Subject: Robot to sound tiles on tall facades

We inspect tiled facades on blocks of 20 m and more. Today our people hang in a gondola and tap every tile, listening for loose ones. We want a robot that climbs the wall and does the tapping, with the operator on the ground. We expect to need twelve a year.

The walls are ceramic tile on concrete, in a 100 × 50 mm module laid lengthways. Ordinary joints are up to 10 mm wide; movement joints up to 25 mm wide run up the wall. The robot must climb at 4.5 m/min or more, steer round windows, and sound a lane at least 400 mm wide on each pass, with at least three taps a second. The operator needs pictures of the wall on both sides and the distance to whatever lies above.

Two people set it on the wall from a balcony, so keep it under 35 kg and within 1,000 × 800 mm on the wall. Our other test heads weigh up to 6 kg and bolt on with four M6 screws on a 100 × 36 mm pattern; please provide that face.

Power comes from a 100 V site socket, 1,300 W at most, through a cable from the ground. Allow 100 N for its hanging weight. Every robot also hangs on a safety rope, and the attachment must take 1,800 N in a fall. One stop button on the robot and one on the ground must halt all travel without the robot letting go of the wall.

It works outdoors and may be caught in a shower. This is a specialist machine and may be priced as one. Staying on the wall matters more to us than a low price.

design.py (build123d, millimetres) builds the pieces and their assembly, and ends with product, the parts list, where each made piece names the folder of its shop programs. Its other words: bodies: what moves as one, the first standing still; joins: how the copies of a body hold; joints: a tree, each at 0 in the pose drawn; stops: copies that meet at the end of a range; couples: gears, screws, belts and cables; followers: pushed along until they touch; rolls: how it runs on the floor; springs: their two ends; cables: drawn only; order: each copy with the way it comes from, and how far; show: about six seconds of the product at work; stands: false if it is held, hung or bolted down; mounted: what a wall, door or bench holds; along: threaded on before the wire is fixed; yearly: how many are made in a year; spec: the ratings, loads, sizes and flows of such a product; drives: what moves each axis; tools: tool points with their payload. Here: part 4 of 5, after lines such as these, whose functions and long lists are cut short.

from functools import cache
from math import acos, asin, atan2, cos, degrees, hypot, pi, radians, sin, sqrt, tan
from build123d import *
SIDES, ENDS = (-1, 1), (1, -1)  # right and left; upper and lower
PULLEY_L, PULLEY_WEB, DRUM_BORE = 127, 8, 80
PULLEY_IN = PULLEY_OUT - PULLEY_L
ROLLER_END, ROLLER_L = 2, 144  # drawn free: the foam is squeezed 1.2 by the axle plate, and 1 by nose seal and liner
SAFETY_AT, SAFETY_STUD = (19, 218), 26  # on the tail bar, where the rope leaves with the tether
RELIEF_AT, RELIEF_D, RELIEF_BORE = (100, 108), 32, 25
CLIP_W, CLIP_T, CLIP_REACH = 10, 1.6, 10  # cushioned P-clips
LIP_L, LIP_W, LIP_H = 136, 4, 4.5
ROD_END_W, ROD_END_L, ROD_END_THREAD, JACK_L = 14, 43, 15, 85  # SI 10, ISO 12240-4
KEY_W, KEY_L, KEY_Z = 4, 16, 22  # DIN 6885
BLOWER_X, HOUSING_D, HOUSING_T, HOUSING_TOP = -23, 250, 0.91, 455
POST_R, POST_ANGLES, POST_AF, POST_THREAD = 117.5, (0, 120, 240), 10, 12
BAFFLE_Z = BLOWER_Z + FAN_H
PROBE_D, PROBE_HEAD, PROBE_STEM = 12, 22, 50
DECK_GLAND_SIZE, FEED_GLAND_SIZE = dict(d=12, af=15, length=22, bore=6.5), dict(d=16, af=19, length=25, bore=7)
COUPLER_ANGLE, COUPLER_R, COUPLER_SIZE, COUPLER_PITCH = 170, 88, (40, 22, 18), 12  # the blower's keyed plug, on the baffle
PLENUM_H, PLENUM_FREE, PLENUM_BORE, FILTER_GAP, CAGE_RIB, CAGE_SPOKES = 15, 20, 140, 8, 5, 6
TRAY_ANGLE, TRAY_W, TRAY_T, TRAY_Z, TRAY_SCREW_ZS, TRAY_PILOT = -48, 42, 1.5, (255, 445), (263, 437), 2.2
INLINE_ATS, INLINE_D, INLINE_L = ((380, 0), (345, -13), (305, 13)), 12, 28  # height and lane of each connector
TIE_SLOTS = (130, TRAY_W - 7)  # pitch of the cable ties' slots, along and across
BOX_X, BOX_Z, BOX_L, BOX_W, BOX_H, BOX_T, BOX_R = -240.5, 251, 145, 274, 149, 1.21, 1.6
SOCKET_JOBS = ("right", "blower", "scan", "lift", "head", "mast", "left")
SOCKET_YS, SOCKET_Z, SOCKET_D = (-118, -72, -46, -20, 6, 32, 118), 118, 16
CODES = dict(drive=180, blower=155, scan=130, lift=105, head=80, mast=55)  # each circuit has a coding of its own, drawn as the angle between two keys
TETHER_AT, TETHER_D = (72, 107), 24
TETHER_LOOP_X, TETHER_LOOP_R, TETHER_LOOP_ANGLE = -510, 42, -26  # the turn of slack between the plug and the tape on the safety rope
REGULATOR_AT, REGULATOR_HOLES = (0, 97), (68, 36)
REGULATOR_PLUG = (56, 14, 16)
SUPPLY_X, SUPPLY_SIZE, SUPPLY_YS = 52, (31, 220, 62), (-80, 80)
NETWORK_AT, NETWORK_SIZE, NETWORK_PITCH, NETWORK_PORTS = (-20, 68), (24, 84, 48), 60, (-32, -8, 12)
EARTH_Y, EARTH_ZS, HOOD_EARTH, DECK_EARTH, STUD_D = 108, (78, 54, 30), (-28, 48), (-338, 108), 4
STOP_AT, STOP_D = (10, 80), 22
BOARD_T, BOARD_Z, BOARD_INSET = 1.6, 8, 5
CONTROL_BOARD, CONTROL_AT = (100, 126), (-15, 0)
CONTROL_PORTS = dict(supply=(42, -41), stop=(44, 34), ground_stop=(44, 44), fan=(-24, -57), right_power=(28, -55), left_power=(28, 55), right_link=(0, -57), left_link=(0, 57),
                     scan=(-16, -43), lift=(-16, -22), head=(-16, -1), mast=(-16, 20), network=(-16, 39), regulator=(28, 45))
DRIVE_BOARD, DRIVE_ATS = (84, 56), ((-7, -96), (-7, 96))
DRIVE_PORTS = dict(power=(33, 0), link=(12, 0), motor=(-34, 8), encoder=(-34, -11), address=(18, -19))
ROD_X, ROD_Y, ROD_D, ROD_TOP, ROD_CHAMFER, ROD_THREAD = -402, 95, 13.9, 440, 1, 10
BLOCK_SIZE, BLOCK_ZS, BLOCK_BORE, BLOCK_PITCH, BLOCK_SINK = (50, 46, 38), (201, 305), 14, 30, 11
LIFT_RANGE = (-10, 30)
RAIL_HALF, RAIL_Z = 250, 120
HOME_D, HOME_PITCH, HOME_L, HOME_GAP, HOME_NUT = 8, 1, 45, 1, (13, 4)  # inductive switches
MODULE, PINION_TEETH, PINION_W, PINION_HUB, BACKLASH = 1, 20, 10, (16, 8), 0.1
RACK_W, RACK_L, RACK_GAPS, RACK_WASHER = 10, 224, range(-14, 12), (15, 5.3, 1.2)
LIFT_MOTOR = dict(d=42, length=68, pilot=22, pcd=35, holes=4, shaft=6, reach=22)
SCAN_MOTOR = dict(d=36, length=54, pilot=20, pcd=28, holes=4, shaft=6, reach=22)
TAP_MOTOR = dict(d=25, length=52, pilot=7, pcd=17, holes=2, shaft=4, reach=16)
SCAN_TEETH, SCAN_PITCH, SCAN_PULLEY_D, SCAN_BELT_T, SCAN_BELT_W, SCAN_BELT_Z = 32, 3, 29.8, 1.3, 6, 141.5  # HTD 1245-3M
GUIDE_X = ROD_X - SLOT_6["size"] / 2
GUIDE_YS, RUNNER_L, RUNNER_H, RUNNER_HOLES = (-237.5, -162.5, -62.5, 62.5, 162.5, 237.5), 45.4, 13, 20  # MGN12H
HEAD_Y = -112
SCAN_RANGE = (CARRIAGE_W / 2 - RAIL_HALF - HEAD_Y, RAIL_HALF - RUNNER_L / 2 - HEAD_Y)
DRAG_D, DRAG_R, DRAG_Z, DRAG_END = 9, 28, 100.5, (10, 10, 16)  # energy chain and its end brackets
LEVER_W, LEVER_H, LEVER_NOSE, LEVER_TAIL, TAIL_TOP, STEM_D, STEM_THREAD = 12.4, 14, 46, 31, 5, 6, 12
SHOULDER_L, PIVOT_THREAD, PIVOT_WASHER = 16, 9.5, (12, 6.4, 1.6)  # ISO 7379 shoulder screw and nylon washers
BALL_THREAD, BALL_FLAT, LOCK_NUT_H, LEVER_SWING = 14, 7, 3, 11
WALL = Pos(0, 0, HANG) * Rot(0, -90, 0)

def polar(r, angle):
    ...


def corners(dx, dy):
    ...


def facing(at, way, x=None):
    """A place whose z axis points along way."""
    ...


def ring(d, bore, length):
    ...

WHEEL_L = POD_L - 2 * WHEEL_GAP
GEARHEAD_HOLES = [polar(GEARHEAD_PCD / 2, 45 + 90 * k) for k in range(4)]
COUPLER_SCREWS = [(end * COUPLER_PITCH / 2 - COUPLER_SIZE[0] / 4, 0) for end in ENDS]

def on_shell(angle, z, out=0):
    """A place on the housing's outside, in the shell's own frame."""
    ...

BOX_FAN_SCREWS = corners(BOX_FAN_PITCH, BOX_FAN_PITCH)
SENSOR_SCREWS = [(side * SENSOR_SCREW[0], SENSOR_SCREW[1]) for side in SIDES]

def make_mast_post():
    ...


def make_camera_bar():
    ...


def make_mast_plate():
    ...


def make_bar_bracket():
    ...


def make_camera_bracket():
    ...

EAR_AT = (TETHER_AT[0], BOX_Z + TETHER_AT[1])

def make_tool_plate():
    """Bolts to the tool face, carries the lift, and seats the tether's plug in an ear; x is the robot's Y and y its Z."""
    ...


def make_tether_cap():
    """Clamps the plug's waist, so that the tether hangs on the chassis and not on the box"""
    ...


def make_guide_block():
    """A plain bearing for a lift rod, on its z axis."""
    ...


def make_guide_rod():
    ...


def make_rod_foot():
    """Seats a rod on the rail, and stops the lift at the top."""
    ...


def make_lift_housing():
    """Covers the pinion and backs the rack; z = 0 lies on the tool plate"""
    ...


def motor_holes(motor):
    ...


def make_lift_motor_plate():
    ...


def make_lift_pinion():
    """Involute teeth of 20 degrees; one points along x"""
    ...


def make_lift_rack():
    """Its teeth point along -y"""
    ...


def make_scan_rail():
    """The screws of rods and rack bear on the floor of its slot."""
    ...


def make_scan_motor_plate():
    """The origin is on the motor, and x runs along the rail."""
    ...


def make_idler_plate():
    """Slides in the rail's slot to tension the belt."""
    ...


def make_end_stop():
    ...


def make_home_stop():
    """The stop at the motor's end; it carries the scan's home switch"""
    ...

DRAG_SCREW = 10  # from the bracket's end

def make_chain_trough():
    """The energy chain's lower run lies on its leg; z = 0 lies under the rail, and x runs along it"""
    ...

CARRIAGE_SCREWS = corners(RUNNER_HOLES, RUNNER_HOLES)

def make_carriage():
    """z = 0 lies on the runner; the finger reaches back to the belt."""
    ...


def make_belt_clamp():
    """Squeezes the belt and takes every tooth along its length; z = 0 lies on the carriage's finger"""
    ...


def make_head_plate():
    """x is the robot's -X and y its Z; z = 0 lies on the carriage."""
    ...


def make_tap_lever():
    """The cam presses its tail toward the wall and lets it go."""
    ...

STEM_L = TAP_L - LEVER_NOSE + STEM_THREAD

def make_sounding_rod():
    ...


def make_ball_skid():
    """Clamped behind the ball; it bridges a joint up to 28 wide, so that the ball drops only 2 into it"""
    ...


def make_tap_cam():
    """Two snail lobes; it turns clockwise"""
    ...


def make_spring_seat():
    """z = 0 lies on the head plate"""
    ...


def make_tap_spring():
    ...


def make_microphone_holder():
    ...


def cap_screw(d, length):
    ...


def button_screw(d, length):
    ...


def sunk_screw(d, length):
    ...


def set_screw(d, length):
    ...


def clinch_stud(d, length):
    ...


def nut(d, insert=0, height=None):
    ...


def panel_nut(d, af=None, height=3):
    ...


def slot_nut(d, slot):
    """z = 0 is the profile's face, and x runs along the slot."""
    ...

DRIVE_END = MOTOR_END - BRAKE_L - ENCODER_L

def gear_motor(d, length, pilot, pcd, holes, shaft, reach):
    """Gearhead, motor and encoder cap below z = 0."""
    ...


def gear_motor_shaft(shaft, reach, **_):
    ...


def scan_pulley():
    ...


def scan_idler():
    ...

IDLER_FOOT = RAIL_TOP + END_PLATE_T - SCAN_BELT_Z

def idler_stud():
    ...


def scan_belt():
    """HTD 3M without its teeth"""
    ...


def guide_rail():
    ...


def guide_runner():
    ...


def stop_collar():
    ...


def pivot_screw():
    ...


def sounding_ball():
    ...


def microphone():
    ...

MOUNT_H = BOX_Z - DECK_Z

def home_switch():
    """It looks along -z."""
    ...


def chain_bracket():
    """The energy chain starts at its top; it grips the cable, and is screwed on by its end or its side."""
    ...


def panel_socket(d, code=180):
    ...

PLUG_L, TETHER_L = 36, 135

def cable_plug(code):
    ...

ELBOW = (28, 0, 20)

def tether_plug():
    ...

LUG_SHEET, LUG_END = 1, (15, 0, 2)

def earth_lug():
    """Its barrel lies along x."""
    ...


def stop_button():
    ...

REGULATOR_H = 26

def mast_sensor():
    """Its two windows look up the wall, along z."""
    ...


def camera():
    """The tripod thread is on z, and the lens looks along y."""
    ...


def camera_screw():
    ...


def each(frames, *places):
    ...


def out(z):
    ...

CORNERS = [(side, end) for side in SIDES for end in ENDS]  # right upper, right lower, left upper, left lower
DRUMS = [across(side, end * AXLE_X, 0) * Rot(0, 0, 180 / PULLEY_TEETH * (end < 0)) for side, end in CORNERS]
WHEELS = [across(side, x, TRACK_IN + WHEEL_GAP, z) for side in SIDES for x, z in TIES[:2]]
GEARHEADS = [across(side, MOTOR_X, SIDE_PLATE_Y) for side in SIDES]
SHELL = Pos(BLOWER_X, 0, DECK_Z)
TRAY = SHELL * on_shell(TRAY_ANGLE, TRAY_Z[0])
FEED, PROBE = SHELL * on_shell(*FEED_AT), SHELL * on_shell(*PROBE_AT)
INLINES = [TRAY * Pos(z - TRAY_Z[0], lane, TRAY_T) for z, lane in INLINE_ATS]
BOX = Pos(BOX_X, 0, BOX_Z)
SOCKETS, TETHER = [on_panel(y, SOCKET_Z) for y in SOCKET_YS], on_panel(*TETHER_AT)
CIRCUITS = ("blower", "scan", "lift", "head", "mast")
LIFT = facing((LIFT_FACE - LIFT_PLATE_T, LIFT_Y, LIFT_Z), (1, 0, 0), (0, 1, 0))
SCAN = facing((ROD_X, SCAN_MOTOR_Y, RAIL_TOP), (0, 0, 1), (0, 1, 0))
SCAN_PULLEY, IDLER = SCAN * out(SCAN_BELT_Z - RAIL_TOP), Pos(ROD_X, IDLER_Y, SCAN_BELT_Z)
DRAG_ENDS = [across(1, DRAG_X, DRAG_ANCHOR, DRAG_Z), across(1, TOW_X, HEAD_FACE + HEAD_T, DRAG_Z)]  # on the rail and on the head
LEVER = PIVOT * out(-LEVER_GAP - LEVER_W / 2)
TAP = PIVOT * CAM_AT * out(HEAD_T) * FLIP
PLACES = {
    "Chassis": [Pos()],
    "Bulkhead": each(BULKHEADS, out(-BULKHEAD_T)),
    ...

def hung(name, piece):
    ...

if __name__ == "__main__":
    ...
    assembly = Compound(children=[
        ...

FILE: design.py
        *hung("Lift socket", panel_socket(SOCKET_D, CODES["lift"])),  # Lift socket
        *hung("Lift plug", cable_plug(CODES["lift"])),  # Lift plug
        *hung("Head socket", panel_socket(SOCKET_D, CODES["head"])),  # Head socket
        *hung("Head plug", cable_plug(CODES["head"])),  # Head plug
        *hung("Mast socket", panel_socket(SOCKET_D, CODES["mast"])),  # Mast socket
        *hung("Mast plug", cable_plug(CODES["mast"])),  # Mast plug
        *hung("Socket nut", panel_nut(SOCKET_D)),  # Socket nut
        *hung("Tether socket", panel_socket(TETHER_D)),  # Tether socket
        *hung("Tether plug", tether_plug()),  # Tether plug
        *hung("Tether nut", panel_nut(TETHER_D)),  # Tether nut
        *hung("Earth stud", clinch_stud(STUD_D, 10)),  # Earth stud
        *hung("Earth screw", button_screw(4, 8)),  # Earth screw
        *hung("Earth lug", earth_lug()),  # Earth lug
        *hung("Earth nut", nut(4, 1.8)),  # Earth nut
        *hung("Stop button", stop_button()),  # Stop button
        *hung("Button nut", panel_nut(STOP_D)),  # Button nut
        *hung("Mast post", make_mast_post()),  # Mast post
        *hung("Mast screw", cap_screw(8, 20)),  # Mast screw
        *hung("Mast slot nut", slot_nut(5, 8)),  # Mast slot nut
        *hung("Mast slot screw", button_screw(5, 12)),  # Mast slot screw
        *hung("Mast plate", make_mast_plate()),  # Mast plate
        *hung("Mast sensor", mast_sensor()),  # Mast sensor
        *hung("Sensor screw", button_screw(4, 8)),  # Sensor screw
        *hung("Bar bracket", make_bar_bracket()),  # Bar bracket
        *hung("Camera bar", make_camera_bar()),  # Camera bar
        *hung("Slot nut", slot_nut(4, 6)),  # Slot nut
        *hung("Slot screw", button_screw(4, 8)),  # Slot screw
        *hung("Camera bracket", make_camera_bracket()),  # Camera bracket
        *hung("Bracket screw", button_screw(5, 12)),  # Bracket screw
        *hung("Camera", camera()),  # Camera
        *hung("Camera screw", camera_screw()),  # Camera screw
        *hung("Tool plate", make_tool_plate()),  # Tool plate
        *hung("Tool screw", button_screw(6, 16)),  # Tool screw
        *hung("Tether cap", make_tether_cap()),  # Tether cap
        *hung("Tether screw", cap_screw(3, 20)),  # Tether screw
        *hung("Home switch", home_switch()),  # Home switch
        *hung("Switch nut", panel_nut(HOME_D, *HOME_NUT)),  # Switch nut
        *hung("Guide block", make_guide_block()),  # Guide block
        *hung("Block screw", cap_screw(5, 45)),  # Block screw
        *hung("Guide rod", make_guide_rod()),  # Guide rod
        *hung("Rod foot", make_rod_foot()),  # Rod foot
        *hung("Rod screw", cap_screw(5, 25)),  # Rod screw
        *hung("Stop collar", stop_collar()),  # Stop collar
        *hung("Collar screw", set_screw(6, 6)),  # Collar screw
        *hung("Rack washer", ring(*RACK_WASHER)),  # Rack washer
        *hung("Lift rack", make_lift_rack()),  # Lift rack
        *hung("Rack screw", cap_screw(5, 25)),  # Rack screw
        *hung("Lift housing", make_lift_housing()),  # Lift housing
        *hung("Lift motor plate", make_lift_motor_plate()),  # Lift motor plate
        *hung("Lift motor", gear_motor(**LIFT_MOTOR)),  # Lift motor
        *hung("Lift motor shaft", gear_motor_shaft(**LIFT_MOTOR)),  # Lift motor shaft
        *hung("Lift screw", cap_screw(4, 50)),  # Lift screw
        *hung("Lift pinion", make_lift_pinion()),  # Lift pinion
        *hung("Motor screw", sunk_screw(3, 8)),  # Motor screw
        *hung("Hub screw", set_screw(3, 5)),  # Hub screw
        *hung("Scan rail", make_scan_rail()),  # Scan rail
        *hung("Guide rail", guide_rail()),  # Guide rail
        *hung("Guide runner", guide_runner()),  # Guide runner
        *hung("Guide nut", slot_nut(3, 6)),  # Guide nut
        *hung("Guide screw", cap_screw(3, 8)),  # Guide screw
        *hung("End stop", make_end_stop()),  # End stop
        *hung("Home stop", make_home_stop()),  # Home stop
        *hung("End stop screw", button_screw(5, 16)),  # End stop screw
        *hung("Chain trough", make_chain_trough()),  # Chain trough
        *hung("Trough screw", button_screw(4, 6)),  # Trough screw
        *hung("Chain bracket", chain_bracket()),  # Chain bracket
        *hung("Chain screw", button_screw(3, 8)),  # Chain screw
        *hung("Scan motor plate", make_scan_motor_plate()),  # Scan motor plate
        *hung("Scan motor", gear_motor(**SCAN_MOTOR)),  # Scan motor
        *hung("Scan motor shaft", gear_motor_shaft(**SCAN_MOTOR)),  # Scan motor shaft
        *hung("Scan pulley", scan_pulley()),  # Scan pulley
        *hung("Idler plate", make_idler_plate()),  # Idler plate
        *hung("Idler stud", idler_stud()),  # Idler stud
        *hung("Scan idler", scan_idler()),  # Scan idler
        *hung("Lock nut", nut(5, 1.5)),  # Lock nut
        *hung("Scan belt", scan_belt()),  # Scan belt
        *hung("Carriage", make_carriage()),  # Carriage
        *hung("Carriage screw", cap_screw(3, 8)),  # Carriage screw

        *hung("Belt clamp", make_belt_clamp()),  # Belt clamp
        *hung("Belt clamp screw", cap_screw(3, 20)),  # Belt clamp screw
        *hung("Head plate", make_head_plate()),  # Head plate
        *hung("Head screw", button_screw(4, 10)),  # Head screw
        *hung("Tap motor", gear_motor(**TAP_MOTOR)),  # Tap motor
        *hung("Tap motor shaft", gear_motor_shaft(**TAP_MOTOR)),  # Tap motor shaft
        *hung("Tap cam", make_tap_cam()),  # Tap cam
        *hung("Cam screw", set_screw(3, 4)),  # Cam screw
        *hung("Tap lever", make_tap_lever()),  # Tap lever
        *hung("Pivot screw", pivot_screw()),  # Pivot screw
        *hung("Pivot washer", ring(*PIVOT_WASHER)),  # Pivot washer
        *hung("Sounding rod", make_sounding_rod()),  # Sounding rod
        *hung("Rod nut", nut(STEM_D, height=LOCK_NUT_H)),  # Rod nut
        *hung("Ball skid", make_ball_skid()),  # Ball skid
        *hung("Sounding ball", sounding_ball()),  # Sounding ball
        *hung("Tap spring", make_tap_spring()),  # Tap spring
        *hung("Spring seat", make_spring_seat()),  # Spring seat
        *hung("Seat screw", button_screw(3, 12)),  # Seat screw
        *hung("Microphone holder", make_microphone_holder()),  # Microphone holder
        *hung("Holder screw", cap_screw(4, 16)),  # Holder screw
        *hung("Microphone", microphone()),  # Microphone
        *hung("Microphone screw", set_screw(3, 4)),  # Microphone screw
    ])


# ================================================================ the product
AL, AL_SHEET, AL_PROFILE, AL_HARD = "aluminium 6061-T6", "aluminium 5052-H32", "aluminium 6063-T6", "aluminium 7075-T6"
POM, CR, BRASS = "acetal (POM)", "rubber CR", "brass C360"
BLACK, SLATE, GREY, SILVER, STEEL = "#17181c anodised aluminium", "#3c414d anodised aluminium", "#767b86 anodised aluminium", "aluminium", "stainless steel"
BLACK_PLASTIC, WHITE_PLASTIC, BOX_GREY, RUBBER, FOAM = "black plastic", "white plastic", "#59616f paint", "black rubber", "#1e1f23 foam"
TRACK_DRIVE = "DC motor 24 V 90 W 3000 rpm with 53:1 planetary gearbox, 0.3 N m spring brake and 500-line encoder"
LIFT_DRIVE = "DC gear motor 24 V 6 W with 100:1 planetary gearbox and encoder"
SCAN_DRIVE = "DC gear motor 24 V 12 W with 19:1 planetary gearbox and encoder"
TAP_DRIVE = "DC gear motor 24 V 4 W with 47:1 gearbox and Hall encoder"
BLOWER = "two-stage bypass vacuum blower 145, universal motor 100 V 1100 W with thermal cut-out"
BALL_GUIDE, SCAN_IDLER = "ball guide MGN12H, 500 long", "toothed idler HTD 3M, 32 teeth, on a ball bearing stud"


def made(name, material, finish, **more):
    return {name: {"folder": name.lower().replace(" ", "_"), "material": material, "finish": finish, **more}}


def standard(name, finish=STEEL):
    return {"bought": name, "finish": finish}


def unit(name, finish, grams, *threads):
    return {"bought": name, "finish": finish, "grams": grams, **({"threads": list(threads)} if threads else {})}


def thread(outside, d, pitch, start, end):
    return {"male": outside, "d": d, "pitch": pitch, "from": list(start), "to": list(end)}


def male(d, pitch, z0, z1):
    return thread(True, d, pitch, (0, 0, z0), (0, 0, z1))


def female(d, pitch, z0, z1, at=(0, 0)):
    return thread(False, d, pitch, (*at, z0), (*at, z1))


def face_threads(motor):
    return [female(3, 0.5, 0, -6, hole) for hole in motor_holes(motor)]


def mating(socket, plug, coding):
    """An M12 socket and its plug, to IEC 61076-2; no plug enters a socket of another coding or number of poles."""
    return {socket: unit(f"M12 panel socket, {coding}", "nickel", 14, male(SOCKET_D, 1.5, 0, -12), male(SOCKET_D - 4, 1, 11, 3)),
            plug: unit(f"M12 cable plug, {coding}", BLACK_PLASTIC, 14, female(SOCKET_D - 4, 1, 3, 11))}


# Metal threads are locked with medium threadlocker, the sounding ball's too, unless they have a nylon insert, carry earth or are set by hand.
PIECES = {
    **made("Chassis", AL_SHEET, BLACK),
    **made("Bulkhead", AL, BLACK),
    **made("Tail bar", AL, BLACK),
    **made("Chafe plate", AL_SHEET, SILVER),
    **made("Wiper", POM, WHITE_PLASTIC),
    **made("Axle plate", AL, BLACK),
    **made("Axle yoke", AL, SILVER),
    **made("Nose seal", "foam", FOAM),
    **made("Nose sole", POM, BLACK_PLASTIC),
    **made("Arch seal", "PET", BLACK_PLASTIC),
    **made("Tie bar", AL, SILVER),
    **made("Right bumper", POM, BLACK_PLASTIC),
    **made("Left bumper", POM, BLACK_PLASTIC),
    **made("Guard strip", AL_SHEET, SILVER),
    **made("Pod spacer", AL, SILVER),
    **made("Support wheel", POM, BLACK_PLASTIC),
    **made("Wheel spacer", AL, SILVER),
    **made("Side plate", AL, SLATE),
    **made("Slide bed", POM, BLACK_PLASTIC),
    **made("Motor seal", CR, RUBBER),
    **made("Motor plate", AL, SILVER),
    **made("Strut", AL_HARD, GREY),
    **made("Axle", AL_HARD, SILVER),
    **made("Axle plug", AL_HARD, SILVER),
    **made("Axle collar", AL, SILVER),
    **made("Bearing spacer", AL, SILVER),
    **made("Axle cap", AL, SILVER),
    **made("Pulley", AL_PROFILE, BLACK),
    **made("Roller tube", AL, SILVER),
    **made("Roller hub", AL, SILVER),
    **made("Roller foam", "foam", FOAM),
    **made("Roller skin", CR, RUBBER),
    **made("Chain wheel", AL_HARD, GREY),
    **made("Idler disc", POM, WHITE_PLASTIC),
    **made("Track cushion", "foam", FOAM),
    **made("Track foam", "foam", FOAM),
    **made("Intake filter", "foam", FOAM),
    **made("Intake screen", AL_SHEET, SILVER),
    **made("Plenum ring", "foam", FOAM),
    **made("Filter cage", AL_SHEET, SILVER),
    **made("Blower gasket", "foam", FOAM),
    **made("Housing shell", AL_SHEET, BLACK),
    **made("Seam strap", AL_SHEET, BLACK),
    **made("Baffle post", AL, SILVER),
    **made("Lid post", AL, SILVER),
    **made("Baffle", AL_SHEET, SILVER),
    **made("Muffle", "foam", FOAM),
    **made("Housing lid", "ASA", "#7f8b9a plastic"),
    **made("Wire tray", "PC V0", "#3c414d plastic"),
    **made("Gauge arm", AL, SILVER),
    **made("Box base", AL_SHEET, BOX_GREY),
    **made("Box hood", AL_SHEET, BOX_GREY),
    **made("Roof seal", "foam", FOAM),
    **made("Control board", "FR4", "green plastic"),
    **made("Drive board", "FR4", "green plastic"),
    **made("Mast post", AL_PROFILE, BLACK),
    **made("Mast plate", AL_SHEET, BLACK),
    **made("Bar bracket", AL_PROFILE, SILVER),
    **made("Camera bar", AL_PROFILE, SILVER),
    **made("Camera bracket", AL_SHEET, SILVER),
    **made("Tool plate", AL, BLACK),
    **made("Tether cap", AL, BLACK),
    **made("Guide block", POM, WHITE_PLASTIC),
    **made("Guide rod", AL, BLACK),
    **made("Rod foot", AL, SILVER),
    **made("Lift rack", AL_HARD, BLACK),
    **made("Lift housing", POM, BLACK_PLASTIC),
    **made("Lift motor plate", AL, BLACK),
    **made("Lift pinion", BRASS, "brass"),
    **made("Scan rail", AL_PROFILE, SILVER),
    **made("End stop", POM, BLACK_PLASTIC),
    **made("Home stop", POM, BLACK_PLASTIC),
    **made("Chain trough", AL_SHEET, BLACK),
    **made("Scan motor plate", AL, BLACK),
    **made("Idler plate", AL, SILVER),
    **made("Carriage", AL, BLACK),
    **made("Belt clamp", AL, BLACK),
    **made("Head plate", AL, BLACK),
    **made("Tap cam", BRASS, "brass"),
    **made("Tap lever", POM, BLACK_PLASTIC, threads=[thread(False, STEM_D, 1, (LEVER_NOSE, 0, 0), (LEVER_NOSE - STEM_THREAD - 1, 0, 0))]),
    **made("Sounding rod", AL_HARD, SILVER, threads=[male(STEM_D, 1, 0, STEM_THREAD + LOCK_NUT_H + 2), male(STEM_D, 1, STEM_L, STEM_L - BALL_THREAD - 1)]),
    **made("Ball skid", POM, BLACK_PLASTIC),
    **made("Tap spring", "stainless steel 304", STEEL),
    **made("Spring seat", POM, BLACK_PLASTIC),
    **made("Microphone holder", AL, BLACK),
    "Deck screw": standard("ISO7380 M4x12"),
    "Wall screw": standard("ISO7380 M4x12"),
    "Wiper screw": standard("ISO7380 M4x10"),
    "Safety eye": unit("swivel safety eye M10, stainless", STEEL, 110, male(10, 1.5, 0, -SAFETY_STUD)),
    "Eye nut": standard("ISO7040 M10"),
    "Relief valve": unit("vacuum relief valve M32, bore 25, aluminium, opens at 12 kPa", SILVER, 60, male(RELIEF_D, 1.5, 0, -12)),
    "Valve nut": unit("panel nut M32x1.5", "brass", 8, female(RELIEF_D, 1.5, 0, 3)),
    "Yoke screw": standard("ISO4762 M3x30 10.9", "zinc steel"),  # zinc flake; it carries the middle of an axle
    "Sole screw": standard("ISO7380 M3x10"),
    "Tie stud": standard("ROD M6x35"),
    "Bumper screw": standard("ISO4762 M4x16"),
    "Guard screw": standard("ISO7380 M3x8"),
    "Chassis nut": standard("CLINCH M4"),
    "Tap nut": standard("CLINCH M5"),
    "Pressure tap": unit("hose barb M5 for 5 mm hose", "brass", 3, male(5, 0.8, 0, -6)),
    "Deck gland": {"bought": "GLAND M12", "finish": BLACK_PLASTIC},
    "Gland nut": unit("panel nut M12x1.5", "brass", 3, female(12, 1.5, 0, 3)),
    "Wheel bearing inner": standard("BEARING 6801"),
    "Wheel bearing outer": standard("BEARING 6801"),
    "Pod screw": standard("ISO4762 M6x140"),
    "Bed screw": standard("ISO7380 M4x16"),
    "Motor plate screw": standard("ISO10642 M4x12"),
    "Gearhead screw": standard("ISO10642 M5x14"),
    "Drive gearhead": unit(TRACK_DRIVE, STEEL, 720, *[female(5, 0.8, 0, -10, hole) for hole in GEARHEAD_HOLES]),
    "Drive motor": unit(TRACK_DRIVE, "black paint", 680),
    "Drive brake": unit(TRACK_DRIVE, "zinc steel", 210),
    "Drive encoder": unit(TRACK_DRIVE, BLACK_PLASTIC, 30, male(SOCKET_D - 4, 1, DRIVE_END - 8, DRIVE_END)),
    "Motor plug": unit("angled M12 plug, Y-coded: 4 x 6 A and 4 signal poles", BLACK_PLASTIC, 16, female(SOCKET_D - 4, 1, 0, 8)),
    "Drive shaft": unit(TRACK_DRIVE, STEEL, 110),
    "Shaft key": unit("parallel key DIN 6885 A 4x4x16", STEEL, 2),
    "Drive sprocket": unit("sprocket 06B-1, 12 teeth, 12 mm keyed bore", "zinc steel", 65, thread(False, 4, 0.7, (12.5, 0, KEY_Z + 4), (7.8, 0, KEY_Z + 4))),
    "Sprocket screw": standard("ISO4026 M4x5"),
    "Drive chain": unit("roller chain 06B-1, 70 links, with connecting link", "blackened steel", 270),
    "Jack nut": standard("ISO7040 M10"),
    "Rod end nut": standard("ISO4035 M10"),
    "Jack stud": standard("ROD M10x85"),
    "Rod end": unit("rod end SI 10, M10 female", "zinc steel", 72, thread(False, 10, 1.5, (-ROD_END_L, 0, 0), (ROD_END_THREAD + 5 - ROD_END_L, 0, 0))),
    "Axle screw": standard("ISO7380 M10x40"),
    "Drum bearing inner": standard("BEARING 6805"),
    "Drum bearing outer": standard("BEARING 6805"),
    "Chain wheel screw": standard("ISO4762 M5x16"),
    "Disc screw": standard("ISO10642 M5x16"),
    "Track belt": unit("toothed belt HTD 1160-8M, 128 wide, with ground back", RUBBER, 650) | {"material": "rubber"},
    "Screen spacer": unit("hex standoff M4 x 15, male and female, aluminium", SILVER, 1.8, male(4, 0.7, 0, -6), female(4, 0.7, PLENUM_H, PLENUM_H - 6)),
    "Filter spacer": unit("hex standoff M4 x 8, male and female, aluminium", SILVER, 1, male(4, 0.7, 0, -6), female(4, 0.7, FILTER_GAP, FILTER_GAP - 6)),
    "Screen screw": standard("ISO7380 M4x6"),
    "Blower": unit(BLOWER, "zinc steel", 1400),
    "Blower rotor": unit(BLOWER, "aluminium", 600),
    "Post screw": standard("ISO7380 M5x12"),
    "Post stud": standard("ROD M5x20"),
    "Lid washer": unit("large washer ISO 7093, 5.3 x 15 x 1.2, black", "blackened steel", 1.4),
    "Lid screw": standard("ISO7380 M5x16", "blackened steel"),
    "Blower coupler": unit("sealed, keyed and latching coupler with M3 inserts, 2 poles and earth, 250 V 20 A", BLACK_PLASTIC, 20, *[female(3, 0.5, 0, 8, hole) for hole in COUPLER_SCREWS]),
    "Coupler screw": standard("ISO7380 M3x8"),
    "Feed gland": {"bought": "GLAND M16", "finish": BLACK_PLASTIC},
    "Feed nut": unit("panel nut M16x1.5", "brass", 4, female(FEED_GLAND_SIZE["d"], 1.5, 0, 3)),
    "Temperature probe": unit("screw-in air temperature probe M12 with sealing ring, 5 V, three leads", STEEL, 22, male(PROBE_D, 1.5, 0, -8)),
    "Tray screw": standard("TAPPING 2.9x6.5"),
    "Yellow connector": unit("sealed in-line signal connector on an adhesive foot, yellow", "#e0b030 plastic", 5),
    "Blue connector": unit("sealed in-line signal connector on an adhesive foot, blue", "#2f6fd0 plastic", 5),
    "Arm screw": standard("ISO7380 M4x12"),
    "Vacuum gauge": unit("vacuum gauge 0 to -25 kPa with 0-5 V transmitter", "#8a929c plastic", 90, male(12, 1.5, 0, -14)) | {"inside": WHITE_PLASTIC},
    "Feed clip": unit("cushioned P-clip for 7 mm cable, M4", STEEL, 3),
    "Gauge clip": unit("cushioned P-clip for 6 mm cable, M4", STEEL, 3),
    "Clip screw": standard("ISO7380 M4x8"),
    "Rubber mount": unit("rubber mount 15 x 15, M4 female both ends", RUBBER, 6, female(4, 0.7, 0, 6), female(4, 0.7, MOUNT_H, MOUNT_H - 6)),
    "Mount screw": standard("ISO7380 M4x8"),
    "Mount washer": standard("ISO7089 M4"),
    "Box screw": standard("ISO7380 M4x6"),
    "Hood nut": standard("CLINCH M3"),
    "Hood screw": standard("ISO7380 M3x6", "blackened steel"),
    "Box fan": unit("axial fan 50 x 50 x 15 with M3 inserts, 24 V 0.1 A, 25 m3/h", BLACK_PLASTIC, 28, *[female(3, 0.5, 0, 8, hole) for hole in BOX_FAN_SCREWS]),
    "Fan screw": standard("ISO7380 M3x8"),
    "Board standoff": standard("STANDOFF M3x8"),
    "Board screw": standard("ISO7380 M3x6"),
    "Power supply": unit("slim power supply, 100 to 240 V in, 24 V 14.6 A out, at least 85% efficient, fused", "aluminium", 680, *[female(3, 0.5, 0, 8, (0, y)) for y in SUPPLY_YS]),
    "Network unit": unit("Ethernet switch with serial and audio server, 24 V 3 W", "#2c3f66 paint", 90, *[female(3, 0.5, 0, 8, (side * NETWORK_PITCH / 2, 0)) for side in SIDES]),
    "Blower regulator": unit("phase regulator 100 V 20 A with fuse and keyed plug, 0-5 V input, full power at 0 V", BLACK_PLASTIC, 110, *[female(3, 0.5, 0, 8, hole) for hole in corners(*REGULATOR_HOLES)]),
    "Unit screw": standard("ISO7380 M3x8"),
    **mating("Panel socket", "Cable plug", "Y-coded: 4 x 6 A and 4 signal poles"),
    **mating("Blower socket", "Blower plug", "S-coded: 2 x 16 A and earth, 630 V"),
    **mating("Scan socket", "Scan plug", "A-coded: 8 x 2 A"),
    **mating("Lift socket", "Lift plug", "A-coded: 12 x 1.5 A"),
    **mating("Head socket", "Head plug", "A-coded: 17 x 1.5 A"),
    **mating("Mast socket", "Mast plug", "X-coded: 8 x 0.5 A"),
    "Socket nut": unit("panel nut M16x1.5", "brass", 4, female(SOCKET_D, 1.5, 0, 3)),
    "Tether socket": unit("keyed hybrid panel socket, 3 x 20 A, 2 x 3 A for the stop loop, and Ethernet", GREY, 30, male(TETHER_D, 1.5, 0, -12), male(TETHER_D - 4, 1, 11, 3)),
    "Tether plug": unit("keyed hybrid plug with strain relief", "#8a929c plastic", 90, female(TETHER_D - 4, 1, 3, 11)),
    "Tether nut": unit("panel nut M24x1.5", "brass", 6, female(TETHER_D, 1.5, 0, 3)),
    "Earth stud": standard("STUD M4x10"),
    "Earth screw": standard("ISO7380 M4x8"),
    "Earth nut": standard("ISO10511 M4"),
    "Earth lug": unit("ring terminal M4 for 2.5 mm2", "tin", 1),
    "Stop button": unit("emergency stop button 22 mm, 24 V 3 A, one break contact", "#c0281e plastic", 45, male(STOP_D, 1, 0, -12)),
    "Button nut": unit("panel nut M22x1", BLACK_PLASTIC, 2, female(STOP_D, 1, 0, 3)),
    "Mast screw": standard("ISO4762 M8x20"),
    "Mast slot nut": unit("slot nut M5, slot 8", "zinc steel", 9, female(5, 0.8, -2.5, -8.5)),
    "Mast slot screw": standard("ISO7380 M5x12"),
    "Mast sensor": unit("laser range finder with tilt sensor and camera hub, 24 V 6 W", WHITE_PLASTIC, 260, *[female(4, 0.7, 0, 8, hole) for hole in SENSOR_SCREWS]),
    "Sensor screw": standard("ISO7380 M4x8"),
    "Slot nut": unit("slot nut M4, slot 6", "zinc steel", 2, female(4, 0.7, -1.8, -5.2)),
    "Slot screw": standard("ISO7380 M4x8"),
    "Bracket screw": standard("ISO7380 M5x12"),
    "Camera": unit("camera 5 V 1 W with 1/4-20 thread", WHITE_PLASTIC, 45, female(6.35, 1.27, 0, -7)),
    "Camera screw": unit("knurled camera screw 1/4-20", STEEL, 8, male(6.35, 1.27, 0, -8)),
    "Tool screw": standard("ISO7380 M6x16"),
    "Tether screw": standard("ISO4762 M3x20"),
    "Home switch": unit("inductive switch M8 x 45, all metals, 2 mm, 5 to 30 V, NPN", "nickel", 12, male(HOME_D, HOME_PITCH, 0, HOME_L - 6)),
    "Switch nut": unit("lock nut M8x1", "nickel", 3, female(HOME_D, HOME_PITCH, 0, HOME_NUT[1])),
    "Block screw": standard("ISO4762 M5x45"),
    "Rod screw": standard("ISO4762 M5x25"),
    "Stop collar": unit("shaft collar 14 x 25 x 12, aluminium", BLACK, 11, thread(False, 6, 1, (-12.5, 0, 6), (-7, 0, 6))),
    "Collar screw": standard("ISO4026 M6x6"),
    "Rack washer": unit("large washer ISO 7093, 5.3 x 15 x 1.2", STEEL, 1.4),
    "Rack screw": standard("ISO4762 M5x25"),
    "Lift motor": unit(LIFT_DRIVE, "#6f7680 paint", 270, *face_threads(LIFT_MOTOR)),
    "Lift motor shaft": unit(LIFT_DRIVE, STEEL, 8),
    "Lift screw": standard("ISO4762 M4x50"),
    "Motor screw": standard("ISO10642 M3x8"),
    "Hub screw": standard("ISO4026 M3x5"),
    "Guide rail": unit(BALL_GUIDE, STEEL, 325),
    "Guide runner": unit(BALL_GUIDE, STEEL, 54, *[female(3, 0.5, RUNNER_H, RUNNER_H - 3.6, hole) for hole in CARRIAGE_SCREWS]),
    "Guide nut": unit("slot nut M3, slot 6", "zinc steel", 2, female(3, 0.5, -1.8, -5.2)),
    "Guide screw": standard("ISO4762 M3x8"),
    "End stop screw": standard("ISO7380 M5x16"),
    "Trough screw": standard("ISO7380 M4x6"),
    "Chain bracket": unit("end bracket with strain relief for a micro energy chain", BLACK_PLASTIC, 2, female(3, 0.5, 0, 6),
                          thread(False, 3, 0.5, (-DRAG_END[0] / 2, 0, DRAG_SCREW), (7.5 - DRAG_END[0] / 2, 0, DRAG_SCREW))),
    "Chain screw": standard("ISO7380 M3x8"),
    "Scan motor": unit(SCAN_DRIVE, "#33353a paint", 190, *face_threads(SCAN_MOTOR)),
    "Scan motor shaft": unit(SCAN_DRIVE, STEEL, 8),
    "Scan pulley": unit("toothed pulley HTD 3M, 32 teeth, 6 mm bore", "#8e2a32 paint", 18, thread(False, 3, 0.5, (8, 0, 8), (3, 0, 8))),
    "Idler stud": unit(SCAN_IDLER, STEEL, 9, male(5, 0.8, IDLER_FOOT, IDLER_FOOT - 11)),
    "Scan idler": unit(SCAN_IDLER, SILVER, 16),
    "Lock nut": standard("ISO7040 M5"),
    "Scan belt": unit("toothed belt HTD 1245-3M, 6 wide", RUBBER, 18) | {"material": "rubber"},
    "Carriage screw": standard("ISO4762 M3x8"),
    "Belt clamp screw": standard("ISO4762 M3x20"),
    "Head screw": standard("ISO7380 M4x10"),
    "Tap motor": unit(TAP_DRIVE, "#33353a paint", 85, *face_threads(TAP_MOTOR)),
    "Tap motor shaft": unit(TAP_DRIVE, STEEL, 3),
    "Cam screw": standard("ISO4026 M3x4"),
    "Pivot screw": unit("shoulder screw ISO 7379 6 x 16, M5, class 12.9", "zinc steel", 7, male(5, 0.8, -SHOULDER_L, -SHOULDER_L - PIVOT_THREAD)),
    "Pivot washer": {"bought": "NYLON M6"},
    "Sounding ball": unit("hardened stainless ball 16 with M6 thread", "chrome", 15, female(STEM_D, 1, -BALL_FLAT, 0)),
    "Rod nut": standard("ISO4035 M6"),
    "Seat screw": standard("ISO7380 M3x12"),
    "Holder screw": standard("ISO4762 M4x16"),
    "Microphone": unit("electret pencil microphone, 5 V, with foam windscreen", BLACK_PLASTIC, 30),
    "Microphone screw": standard("ISO4026 M3x4"),
}


def point(place):
    """A place, or a point of the robot's frame, as it hangs on the wall."""
    return [round(v, 3) for v in (WALL * (place if isinstance(place, Location) else Pos(*place))).position]


def way(x, y, z):
    """A direction of the robot's frame, as it hangs on the wall."""
    return [round(v, 5) for v in (-z, y, x)]


def normal(place):
    return tuple(place.z_axis.direction)


def of(name, *numbers):
    """The copies of a piece with these numbers, or all of them."""
    return [f"{name}-{n}" for n in numbers or range(1, len(PLACES[name]) + 1)]


def share(name, k, parts):
    """The numbers of the k-th of so many equal shares of a piece's copies."""
    count = len(PLACES[name]) // parts
    return range(k * count + 1, (k + 1) * count + 1)


def kth(k, parts, *names):
    return [copy for name in names for copy in of(name, *share(name, k, parts))]


def every(*names):
    return kth(0, 1, *names)


def joined(how, first, second):
    """Each copy of the first piece with its share of the second's."""
    return [[a, b, how] for k, a in enumerate(of(first)) for b in kth(k, len(PLACES[first]), second)]


X, Y, Z = (1, 0, 0), (0, 1, 0), (0, 0, 1)
NEG_X, NEG_Y, NEG_Z = (-1, 0, 0), (0, -1, 0), (0, 0, -1)
HANDS = ("right", "left")
DRUM_NAMES = [f"{hand} {job}" for hand in HANDS for job in ("track", "idler")]
WHEEL_NAMES = [f"{hand} {end} wheel" for hand in HANDS for end in ("upper", "lower")]
ROLLER_NAMES = [f"{hand} {end} roller" for hand in HANDS for end in ("upper", "lower")]


def pulley_pieces(k):
    flange_pieces = ("Idler disc", "Disc screw") if k % 2 else ("Chain wheel", "Chain wheel screw")
    return of("Pulley", k + 1) + of("Roller hub", 3 * k + 3) + of("Drum bearing outer", 4 * k + 3, 4 * k + 4) + kth(k // 2, 2, *flange_pieces)


def roller_pieces(k):
    return kth(k, 4, "Roller tube", "Roller foam", "Roller skin") + of("Roller hub", 3 * k + 1, 3 * k + 2) + of("Drum bearing outer", 4 * k + 1, 4 * k + 2)


BODIES = {
    "frame": of("Chassis"),
    **{name: pulley_pieces(k) for k, name in enumerate(DRUM_NAMES)},
    **{name: roller_pieces(k) for k, name in enumerate(ROLLER_NAMES)},
    **{name: kth(k, 4, "Support wheel", "Wheel bearing outer") for k, name in enumerate(WHEEL_NAMES)},
    **{f"{hand} sprocket": kth(k, 2, "Drive shaft", "Shaft key", "Drive sprocket", "Sprocket screw") for k, hand in enumerate(HANDS)},
    "impeller": of("Blower rotor"),
    "lift pinion": every("Lift motor shaft", "Lift pinion") + of("Hub screw", 1),
    "rail": every("Scan rail", "Guide rod", "Rod foot", "Rod screw", "Stop collar", "Collar screw", "Rack washer", "Lift rack", "Rack screw", "Guide rail", "Guide nut", "Guide screw", "End stop",
                  "Home stop", "End stop screw", "Chain trough", "Trough screw", "Scan motor plate", "Scan motor", "Idler plate", "Idler stud", "Scan belt")
    + of("Slot nut", 3, 4, 5, 6, 7, 8) + of("Slot screw", 3, 4, 5, 6) + of("Motor screw", 5, 6, 7, 8) + of("Lock nut", 1) + kth(1, 2, "Home switch", "Switch nut") + kth(0, 2, "Chain bracket", "Chain screw"),
    "scan pulley": every("Scan motor shaft", "Scan pulley") + of("Hub screw", 2),
    "scan idler": of("Scan idler"),
    "head": every("Carriage", "Guide runner", "Carriage screw", "Belt clamp", "Belt clamp screw", "Head plate", "Head screw", "Tap motor", "Pivot screw", "Pivot washer", "Tap spring",
                  "Spring seat", "Seat screw", "Microphone holder", "Holder screw", "Microphone", "Microphone screw")
    + of("Motor screw", 9, 10) + of("Lock nut", 2) + of("Rubber mount", 5) + of("Mount screw", 5) + kth(1, 2, "Chain bracket", "Chain screw"),
    "cam": every("Tap motor shaft", "Tap cam", "Cam screw"),
    "lever": every("Tap lever", "Sounding rod", "Rod nut", "Ball skid", "Sounding ball"),
}

JOINS = [
    *joined("press", "Chassis", "Chassis nut"), *joined("press", "Chassis", "Tap nut"), *joined("glue", "Chassis", "Motor seal"), *joined("glue", "Axle plate", "Nose seal"),
    *joined("glue", "Chassis", "Arch seal"), *joined("clamp", "Tether cap", "Tether plug"),
    *joined("press", "Motor plate", "Strut"), *joined("press", "Support wheel", "Wheel bearing outer"),
    *[[f"Pod spacer-{n}", inner, "press"] for k, n in enumerate((1, 2, 5, 6)) for inner in kth(k, 4, "Wheel bearing inner")],
    *[[seat, bearing, "press"] for k in range(4) for seat, bearing in zip(kth(k, 4, "Roller hub", "Pulley"), kth(k, 4, "Drum bearing outer"))],
    *[[f"{drum}-{k + 1}", hub, "glue"] for k in range(4) for drum, hub in zip(("Roller tube", "Roller tube", "Pulley"), kth(k, 4, "Roller hub"))],
    *[[f"Axle-{k % 2 + 1}", plug, "glue"] for k, plug in enumerate(of("Axle plug"))],
    *joined("glue", "Roller tube", "Roller foam"), *joined("glue", "Roller foam", "Roller skin"),
    *joined("glue", "Track belt", "Track cushion"), *joined("glue", "Track foam", "Track cushion"),
    *joined("glue", "Chassis", "Plenum ring"), *joined("glue", "Housing shell", "Seam strap"), *joined("glue", "Box hood", "Roof seal"),
    *joined("glue", "Chassis", "Blower gasket"), *joined("press", "Blower", "Muffle"), *joined("glue", "Wire tray", "Yellow connector"), *joined("glue", "Wire tray", "Blue connector"),
    *joined("press", "Box base", "Hood nut"), *joined("press", "Box base", "Board standoff"),
    *[[f"{sheet}-1", stud, "press"] for sheet, stud in zip(("Box base", "Box base", "Box hood", "Box base", "Chassis"), of("Earth stud"))],
]


def joint(name, kind, on, moves, at, axis, **more):
    return {"name": name, "type": kind, "on": on, "moves": moves, "at": point(at), "axis": way(*axis), **more}


JOINTS = [
    *[joint(name, "hinge", "frame", name, drum * out(PULLEY_IN + PULLEY_L / 2), Y) for name, drum in zip(DRUM_NAMES, DRUMS)],
    *[joint(name, "hinge", "frame", name, drum * out(ROLLER_END + ROLLER_L / 2), Y) for name, drum in zip(ROLLER_NAMES, DRUMS)],
    *[joint(name, "hinge", "frame", name, wheel * out(WHEEL_L / 2), Y) for name, wheel in zip(WHEEL_NAMES, WHEELS)],
    *[joint(f"{hand} sprocket", "hinge", "frame", f"{hand} sprocket", gearhead, Y) for hand, gearhead in zip(HANDS, GEARHEADS)],
    joint("blower", "hinge", "frame", "impeller", (BLOWER_X, 0, BAFFLE_Z), Z),
    joint("lift", "slide", "frame", "rail", (ROD_X, 0, sum(BLOCK_ZS) / 2), Z, range=list(LIFT_RANGE)),
    joint("lift pinion", "hinge", "frame", "lift pinion", LIFT, X),
    joint("scan", "slide", "rail", "head", (GUIDE_X, HEAD_Y, RAIL_Z), Y, range=list(SCAN_RANGE)),
    joint("scan pulley", "hinge", "rail", "scan pulley", SCAN, Z),
    joint("scan idler", "hinge", "rail", "scan idler", IDLER, Z),
    joint("tapper", "hinge", "head", "cam", TAP, NEG_Y),
    joint("tap lever", "hinge", "head", "lever", LEVER, Y, range=[0, LEVER_SWING]),
]

# A track runs at the speed of its belt, 288 mm a turn. The rollers run free on their own bearings; they are pressed onto the wall, which turns them, 553 mm a turn.
COUPLES = [
    *[couple for k, hand in enumerate(HANDS) for couple in (
        {"follows": f"{hand} idler", "drive": f"{hand} track", "between": of("Pulley", 2 * k + 2, 2 * k + 1), "belt": f"Track belt-{k + 1}"},
        {"follows": f"{hand} sprocket", "drive": f"{hand} track", "between": kth(k, 2, "Drive sprocket", "Chain wheel"), "belt": f"Drive chain-{k + 1}"})],
    *[{"follows": name, "drive": f"{HANDS[k // 2]} track", "between": [f"Support wheel-{k + 1}", f"Pulley-{k // 2 * 2 + 1}"], "belt": f"Track belt-{k // 2 + 1}"} for k, name in enumerate(WHEEL_NAMES)],
    {"follows": "lift pinion", "drive": "lift", "ratio": 360 / (pi * MODULE * PINION_TEETH), "between": every("Lift pinion", "Lift rack")},
    {"follows": "scan pulley", "drive": "scan", "ratio": -360 / (SCAN_TEETH * SCAN_PITCH), "between": every("Scan pulley", "Belt clamp"), "belt": "Scan belt-1"},
    {"follows": "scan idler", "drive": "scan pulley", "between": every("Scan idler", "Scan pulley"), "belt": "Scan belt-1"},
]


def put(name, *numbers, toward=None, travel=60):
    """Steps that bring copies in along their own z axis, or from the side named."""
    steps = {}
    for n in numbers or range(1, len(PLACES[name]) + 1):
        steps.setdefault(tuple(way(*(toward or normal(PLACES[name][n - 1])))), []).append(f"{name}-{n}")
    return [{"put": copies, "from": list(side), "travel": travel} for side, copies in steps.items()]


def put_kth(name, k, parts, **how):
    return put(name, *share(name, k, parts), **how)


def together(copies, toward, travel=60):
    return [{"put": copies, "from": way(*toward), "travel": travel}]


def group(name, toward, travel, *steps):
    """Pieces that are built up on the bench, and then brought in as one."""
    return [{"group": name, "steps": [step for some in steps for step in some]}, *together([f"@{name}"], toward, travel)]


def wound(name, *numbers):
    return [{"put": [copy], "in_place": "wound"} for copy in of(name, *numbers)]


def bearings(kind, *numbers):
    """Both rings of each bearing, into the mouth of its seat."""
    return [step for n in numbers for step in together(of(f"{kind} bearing inner", n) + of(f"{kind} bearing outer", n), normal(PLACES[f"{kind} bearing outer"][n - 1]), 20)]


def against(name, n):
    return [-v for v in normal(PLACES[name][n - 1])]


def axle_plate_steps():
    return group("axle plate", NEG_Z, 240, put("Axle plate"), put("Axle yoke"), put("Yoke screw"), put("Nose seal", toward=NEG_Z),
                 put("Nose sole", toward=NEG_Z), put("Sole screw"), put("Tie stud"), put("Tie bar"))


def axle_steps(k):
    return group(f"axle {k + 1}", Y, 600, put("Axle", k + 1), put("Axle plug", k + 1, k + 3))


def pod_steps(k):
    outward, first = (0, SIDES[k], 0), 4 * k + 1
    wheels = [group(f"support wheel {w + 1}", outward, 150, put("Pod spacer", first + w % 2), put("Support wheel", w + 1, travel=130), bearings("Wheel", 2 * w + 1, 2 * w + 2),
                    put_kth("Wheel spacer", w, 4, travel=20)) for w in (2 * k, 2 * k + 1)]
    bed = unplugged(f"Slide bed-{k + 1}", Z, 2 * LIP_H, (0, 160 * SIDES[k], 0)) + put_kth("Bed screw", k, 2)
    return [*bed, *wheels[0], *wheels[1], *put("Pod spacer", first + 2, first + 3, travel=150), *put("Side plate", k + 1), *put_kth("Pod screw", k, 2, travel=150)]


def drive_steps(k):
    outward, inward = (0, SIDES[k], 0), (0, -SIDES[k], 0)
    return group(f"drive {k + 1}", outward, 240, together(kth(k, 2, "Drive gearhead", "Drive motor", "Drive brake", "Drive encoder", "Drive shaft"), inward), put("Motor plate", k + 1),
                 put_kth("Gearhead screw", k, 2), put_kth("Strut", k, 2), put("Shaft key", k + 1, toward=(0, 0, -SIDES[k])), put("Drive sprocket", k + 1), put("Sprocket screw", k + 1),
                 rod_end_steps(2 * k), rod_end_steps(2 * k + 1))


def track_steps(k):
    return group(f"track {k + 1}", (0, SIDES[k], 0), 180, put("Track belt", k + 1), *[wound(layer, *share(layer, k, 2)) for layer in ("Track cushion", "Track foam")])


def hub_steps(*numbers):
    return [step for n in numbers for step in put("Roller hub", n, toward=against("Roller hub", n))]


def roller_steps(k):
    return group(f"roller {k + 1}", (0, CORNERS[k][0], 0), 300, put("Roller tube", k + 1), put("Roller foam", k + 1, travel=150), hub_steps(3 * k + 1, 3 * k + 2),
                 wound("Roller skin", k + 1), bearings("Drum", 4 * k + 1, 4 * k + 2))


def pulley_steps(k):
    outward = (0, CORNERS[k][0], 0)
    between = [step for name in ("Arch seal", "Bearing spacer") for step in put(name, k + 1, toward=outward, travel=160)]
    return between + group(f"pulley {k + 1}", outward, 160, put("Pulley", k + 1), hub_steps(3 * k + 3), bearings("Drum", 4 * k + 3, 4 * k + 4))


def rod_end_steps(k):
    outward, inward = (CORNERS[k][1], 0, 0), (-CORNERS[k][1], 0, 0)
    return group(f"rod end {k + 1}", outward, 45, put("Rod end", k + 1), *[put(name, k + 1, toward=inward, travel=80) for name in ("Jack stud", "Rod end nut", "Jack nut")])


def unplugged(copy, axis, free, aside):
    """A piece that comes off its seat, and then leaves sideways."""
    return [{"put": [copy], "path": [way(*[free * v for v in axis]), way(*aside)]}]


def motor_plug_steps(k):
    return unplugged(f"Motor plug-{k + 1}", (0, -SIDES[k], 0), 8.5, (0, 0, -130))


def bumper_steps(k):
    return group(f"bumper {k + 1}", (0, SIDES[k], 0), 30, put(f"{HANDS[k].title()} bumper"), put("Guard strip", k + 1, toward=NEG_Z), put_kth("Guard screw", k, 2))


def camera_steps(k):
    return group(f"camera {k + 1}", (0, SIDES[k], 0), 40, put("Camera", k + 1), put("Camera bracket", k + 1), put("Camera screw", k + 1))


def stud_steps(*numbers):
    return [step for n in numbers for step in put("Earth stud", n, toward=against("Earth stud", n), travel=20)]


def lug_steps(*numbers):
    return put("Earth lug", *numbers, travel=20) + put("Earth nut", *numbers, travel=20)


def all_of(steps, count):
    return [step for k in range(count) for step in steps(k)]


UP_THE_ROD, DOWN_THE_ROD = against("Sounding rod", 1), normal(PLACES["Sounding rod"][0])

ORDER = [
    # the chamber, while it is open
    *put("Chassis"), *put("Chassis nut"), *put("Tap nut"), *stud_steps(5), *lug_steps(5), *put("Motor seal"), *put("Pressure tap"), *put("Deck gland"), *put("Gland nut", 1, 2), *put("Relief valve"), *put("Valve nut"),
    *put("Baffle post"), *put("Post screw"), *put("Rubber mount", 1, 2, 3, 4), *put("Mount washer"), *put("Mount screw", 1, 2, 3, 4),
    *put("Plenum ring"), *put("Screen spacer"), *put("Intake screen", toward=NEG_Z), *put("Filter spacer"), *put("Intake filter", toward=NEG_Z), *put("Filter cage", toward=NEG_Z), *put("Screen screw"),
    *group("upper bulkhead", NEG_Z, 240, put("Bulkhead", 1), put("Wiper", 1, 2, toward=X), put_kth("Wiper screw", 0, 2)),
    *group("lower bulkhead", NEG_Z, 240, put("Bulkhead", 2), put("Wiper", 3, 4, toward=NEG_X), put_kth("Wiper screw", 1, 2)),
    *group("tail bar", NEG_X, 60, put("Tail bar"), put("Safety eye"), put("Eye nut")),
    *axle_plate_steps(), *put("Deck screw"), *put("Chafe plate"), *put("Wall screw"), *all_of(bumper_steps, 2), *put("Bumper screw"),
    *group("mast", Z, 40, put("Mast plate"), put("Mast sensor"), put("Sensor screw"), put("Mast post", toward=X), put("Mast slot nut", toward=Z, travel=230), put("Bar bracket", 1, toward=NEG_Y),
           put("Bar bracket", 2, toward=Y), put("Mast slot screw"), put("Camera bar", toward=X), put("Slot nut", 1, toward=NEG_Y, travel=220), put("Slot nut", 2, toward=Y, travel=220), put("Slot screw", 1, 2)),
    *put("Mast screw"),
    # drums, tracks and pods
    *all_of(axle_steps, 2), *put("Axle collar", travel=300), *all_of(roller_steps, 4), *all_of(pulley_steps, 4),
    *all_of(track_steps, 2), *all_of(pod_steps, 2), *put("Chain wheel"), *put("Chain wheel screw"), *put("Idler disc"), *put("Disc screw"), *put("Axle cap"),
    *all_of(drive_steps, 2), *put("Motor plate screw"), *wound("Drive chain"), *put("Axle screw"), *all_of(motor_plug_steps, 2),
    # blower: the shell is wired on the bench, and its coupler is plugged in through the open top before the muffle goes in
    *put("Blower gasket"), *together(every("Blower", "Blower rotor"), Z, 100), *put("Post stud"),
    *group("baffle", Z, 110, put("Baffle"), put("Blower coupler"), put("Coupler screw")), *put("Lid post"),
    *group("shell", Z, 230, put("Housing shell"), put("Seam strap", toward=(*polar(1, POST_ANGLES[2]), 0)), put("Feed gland"), put("Feed nut", travel=20),
           put("Temperature probe"), put("Gland nut", 4), put("Earth screw"), lug_steps(6)),
    *put("Muffle"), *group("tray", normal(TRAY), 20, put("Wire tray"), put("Yellow connector"), put("Blue connector")), *put("Tray screw", travel=20),
    *put("Housing lid"), *put("Lid washer"), *put("Lid screw"),
    *group("gauge", Z, 40, put("Gauge arm"), put("Vacuum gauge"), put("Gland nut", 3)), *put("Arm screw"), *put("Feed clip"), *put("Gauge clip"), *put("Clip screw"),
    # box and cameras
    *group("box base", Z, 40, put("Box base"), put("Hood nut"), put("Board standoff", toward=NEG_Z), stud_steps(1, 2, 4), lug_steps(1, 4), put("Power supply"), put("Unit screw", 1, 2)),

    *put("Box screw"), *put("Control board"), *put("Drive board"), *put("Board screw"), *put("Network unit", travel=30), *put("Unit screw", 3, 4), *put("Box fan", travel=30), *put("Fan screw"),
    *put("Panel socket"), *[step for job in CIRCUITS for step in put(f"{job.title()} socket")], *put("Socket nut", travel=30), *put("Tether socket"), *put("Tether nut", travel=30),
    # the hood is held beside the open box while its bond is nutted down and its leads are plugged in
    *lug_steps(2),
    *group("box hood", Z, 160, put("Box hood"), put("Roof seal", toward=NEG_X, travel=20), stud_steps(3), lug_steps(3), put("Blower regulator"), put("Unit screw", 5, 6, 7, 8), put("Stop button"), put("Button nut")),
    *put("Hood screw"), *put("Cable plug"), *[step for job in CIRCUITS for step in put(f"{job.title()} plug")], *all_of(camera_steps, 2), *put("Bracket screw"),
    # scanner
    *group("tool plate", NEG_X, 80, put("Tool plate"), put("Home switch", 1), put("Switch nut", 1)), *put("Tool screw"), *put("Lift housing"),
    *group("scanner", NEG_X, 80, put("Scan rail"), put("Slot nut", 7, 8, toward=Y, travel=210), put("Rod foot"), put("Guide rod"), put("Rod screw"), put("Rack washer"), put("Lift rack"), put("Rack screw"),
           put("Guide block", 1, 2, travel=270), put("Stop collar", travel=220), put("Collar screw"), put("Guide block", 3, 4, travel=170),
           put("Guide nut", 1, 2, 3, toward=NEG_Y, travel=200), put("Guide nut", 4, 5, 6, toward=Y, travel=200), together(every("Guide rail", "Guide runner"), NEG_X), put("Guide screw"),
           put("Slot nut", 3, 4, toward=NEG_Y), put("Slot nut", 5, 6, toward=Y), put("Home stop"), put("End stop"), put("End stop screw"),
           put("Home switch", 2), put("Switch nut", 2), put("Chain trough"), put("Trough screw"), put("Chain bracket", 1, toward=NEG_Z), put("Chain screw", 1),
           group("scan drive", Z, 70, together(every("Scan motor", "Scan motor shaft"), NEG_Z), put("Scan motor plate"), put("Motor screw", 5, 6, 7, 8), put("Scan pulley"), put("Hub screw", 2)),
           group("idler", Z, 30, put("Idler plate"), together(every("Idler stud", "Scan idler"), Z), put("Lock nut", 1)), put("Slot screw", 3, 4, 5, 6), wound("Scan belt"),
           put("Carriage"), put("Carriage screw"), put("Belt clamp", toward=NEG_Y, travel=45), put("Belt clamp screw")),
    *put("Block screw"),
    *group("lift drive", NEG_X, 40, together(every("Lift motor", "Lift motor shaft"), NEG_X), put("Lift motor plate"), put("Motor screw", 1, 2, 3, 4), put("Lift pinion"), put("Hub screw", 1)),
    *put("Lift screw"),
    *group("head", Y, 80, put("Head plate"), put("Chain bracket", 2), put("Chain screw", 2), together(every("Tap motor", "Tap motor shaft"), Y), put("Motor screw", 9, 10), put("Tap cam", toward=NEG_Y), put("Cam screw"), put("Pivot washer", 1),
           group("lever", NEG_Y, 30, put("Sounding rod"), put("Rod nut", 1, toward=UP_THE_ROD), put("Tap lever", toward=UP_THE_ROD),
                 put("Rod nut", 2, toward=DOWN_THE_ROD), put("Ball skid", toward=DOWN_THE_ROD), put("Sounding ball")),
           put("Pivot washer", 2), put("Pivot screw"), put("Lock nut", 2),
           put("Tap spring"), put("Spring seat", toward=normal(PLACES["Tap spring"][0]), travel=10), put("Seat screw"),
           put("Rubber mount", 5), put("Mount screw", 5), put("Microphone holder"), put("Holder screw"), put("Microphone"), put("Microphone screw")),
    *put("Head screw"), *unplugged("Tether plug-1", NEG_X, 8.5, (0, 0, 100)), *put("Tether cap", toward=Z), *put("Tether screw"),
]


def cable(d, finish, leaves, arrives, *stations):
    """A cable through points of the frame, (body, point) pairs, or places that it passes along their z axis, with its heading at both ends."""
    bodies, places = zip(*[s if isinstance(s, tuple) and isinstance(s[0], str) else ("frame", s) for s in stations])
    spots = [place.position if isinstance(place, Location) else Vector(place) for place in places]
    chords = [(b - a).normalized() for a, b in zip(spots, spots[1:])]
    between = [Vector(normal(place)) if isinstance(place, Location) else a + b for place, a, b in zip(places[1:], chords, chords[1:])]
    headings = [Vector(leaves), *between, Vector(arrives)]
    return {"d": d, "finish": finish, "through": [[body, point(spot), way(*heading.normalized())] for body, spot, heading in zip(bodies, spots, headings)]}


def at(place, x=0, y=0, z=0):
    return tuple((place * Pos(x, y, z)).position)


def in_box(*points):
    return [at(BOX, *p) for p in points]


def port(board, ports, name, height=0):
    return board[0] + ports[name][0], board[1] + ports[name][1], BOARD_Z + BOARD_T + height


def control(name, height=0):
    return port(CONTROL_AT, CONTROL_PORTS, name, height)


def jumper(d, finish, a, b):
    """An arch from one board to the next."""
    return cable(d, finish, Z, NEG_Z, *in_box(a, (Vector(a) + Vector(b)) / 2 + Vector(0, 0, 22), b))


def by_shell(angle, z, distance):
    return at(SHELL * on_shell(angle, z, distance))


PANEL_X = 12 - BOX_L / 2
PLUG = {job: at(socket, z=PLUG_L) for job, socket in zip(SOCKET_JOBS, SOCKETS)}
TAIL = {job: (PANEL_X, y, SOCKET_Z) for job, y in zip(SOCKET_JOBS, SOCKET_YS)}
SHEATH, PALE, GREEN_YELLOW = "#23262d rubber", "#d9dde6 plastic", "#8fb32a plastic"
SPLIT, TO_MOTOR = by_shell(TRAY_ANGLE, 272, 8), (*polar(1, COUPLER_ANGLE - 90), 0)
DRAG_MOUTHS = [at(bracket, z=DRAG_END[2]) for bracket in DRAG_ENDS]
TAP_TAIL = tuple(Vector(at(TAP, z=6 - TAP_MOTOR["length"])) + Vector(0, 0, TAP_MOTOR["d"] / 2 - 1))


def tether_tail(y, z):
    return PANEL_X, TETHER_AT[0] + y, TETHER_AT[1] + z


def lug_end(n):
    return at(PLACES["Earth lug"][n - 1], *LUG_END)


def network(k):
    return BOX_T + NETWORK_SIZE[0] - 8 - BOX_L / 2, NETWORK_PORTS[k], NETWORK_AT[1]


def track_cables(k):
    side, hand = SIDES[k], HANDS[k]
    hand_side = lambda *points: [(x, side * y, z) for x, y, z in points]
    drive = lambda name, height=0: port(DRIVE_ATS[k], DRIVE_PORTS, name, height)
    gland = each(PLACES["Deck gland"][k:k + 1], out(-8), out(DECK_GLAND_SIZE["length"]))
    over_the_box = ((-152, 124, 283), (-178, 146, 280), (-232, 146, 272), (-278, 145, 316), (-316, 152, 356), (-352, 166, 372), (-380, 143, 371))
    round_the_box = ((-144, 134, 290), (-138, 172, 264), (-166, 184, 214), (-226, 176, 211), (-302, 160, 247), (-356, 152, 305), (-378, 138, 350))
    return [
        cable(6, SHEATH, Z, X, at(PLACES["Motor plug"][k], *ELBOW), *hand_side((-18, 34, 156), (-112, 94, 182)), *gland, *hand_side(*(over_the_box, round_the_box)[k]), PLUG[hand]),
        cable(5, "red plastic", X, NEG_Z, *in_box(Vector(TAIL[hand]) - Vector(0, 0, 2), (-34, side * 112, 88), drive("motor", 25), drive("motor"))),
        cable(3, "grey plastic", X, NEG_Z, *in_box(Vector(TAIL[hand]) + Vector(0, 0, 3), (-26, side * 112, 88), drive("encoder", 25), drive("encoder"))),
        jumper(4, "red plastic", control(f"{hand}_power"), drive("power")),
        jumper(3, "grey plastic", control(f"{hand}_link"), drive("link")),
    ]


def address_link():
    """A wire loop in a plug on the left drive board gives that board the second address on the bus"""
    plug = Vector(port(DRIVE_ATS[1], DRIVE_PORTS, "address"))
    return cable(1.2, BLACK_PLASTIC, Z, NEG_Z, *in_box(*[plug + Vector(x, 0, z) for x, z in ((-1.25, 0), (-4, 14), (0, 18), (4, 14), (1.25, 0))]))


def probe_leads(k):
    inline, head = INLINES[k] * out(INLINE_D / 2 + 1), PROBE * Pos(*polar(1.6, 120 * k))
    return [
        cable(2.5, PALE, Z, Z, SPLIT, at(inline, -INLINE_L / 2)),
        cable(2.5, PALE, Z, against("Temperature probe", 1), at(inline, INLINE_L / 2), at(inline, 416 - INLINE_ATS[k][0]), by_shell(-37, 446 - 4 * k, 16 + 5 * k), by_shell(-25, 424, 42 + 4 * k),
              at(head, 12, 0, PROBE_HEAD + 18 + 3 * k), at(head, z=PROBE_HEAD)),
    ]


def tray_tie(end):
    """A cable tie from slot to slot, over the leads."""
    x, y = (TRAY_Z[1] - TRAY_Z[0] + end * TIE_SLOTS[0]) / 2, TIE_SLOTS[1] / 2
    return cable(1.5, WHITE_PLASTIC, normal(TRAY), against("Wire tray", 1), *[at(TRAY, x, side * y, TRAY_T + rise) for side, rise in ((-1, 0), (-0.7, 10), (0.7, 10), (1, 0))])


def tether_loop():
    """One turn of slack, which passes itself with 4 mm of room."""
    plane = Pos(TETHER_LOOP_X, *EAR_AT) * Rot(TETHER_LOOP_ANGLE, 0, 0) * Pos(0, TETHER_LOOP_R)
    return [plane * Pos(0, 0, 2.5 * k) * Rot(0, 0, -60 * k) * facing((0, -TETHER_LOOP_R, 0), NEG_X) for k in range(7)]


def through(clip, d, sense):
    return [clip * facing((CLIP_REACH, 0, CLIP_T + d / 2), (0, sense, 0)) * out(end * CLIP_W / 2) for end in SIDES]


def u_turn(centre, r):
    """Half a turn about Y, from running down the wall to running up it."""
    return [Pos(*centre) * Rot(0, angle, 0) * facing((0, 0, -r), NEG_X) for angle in (0, 90, 180)]


def inside_shell(*stations):
    """Points by angle, radius and height."""
    return [by_shell(angle, z, r - HOUSING_D / 2) for angle, r, z in stations]


def regulator(x):
    return REGULATOR_AT[0] + x, REGULATOR_AT[1] - REGULATOR_HOLES[1] / 2 - 6 - REGULATOR_PLUG[1], BOX_H - BOX_T - REGULATOR_H / 2
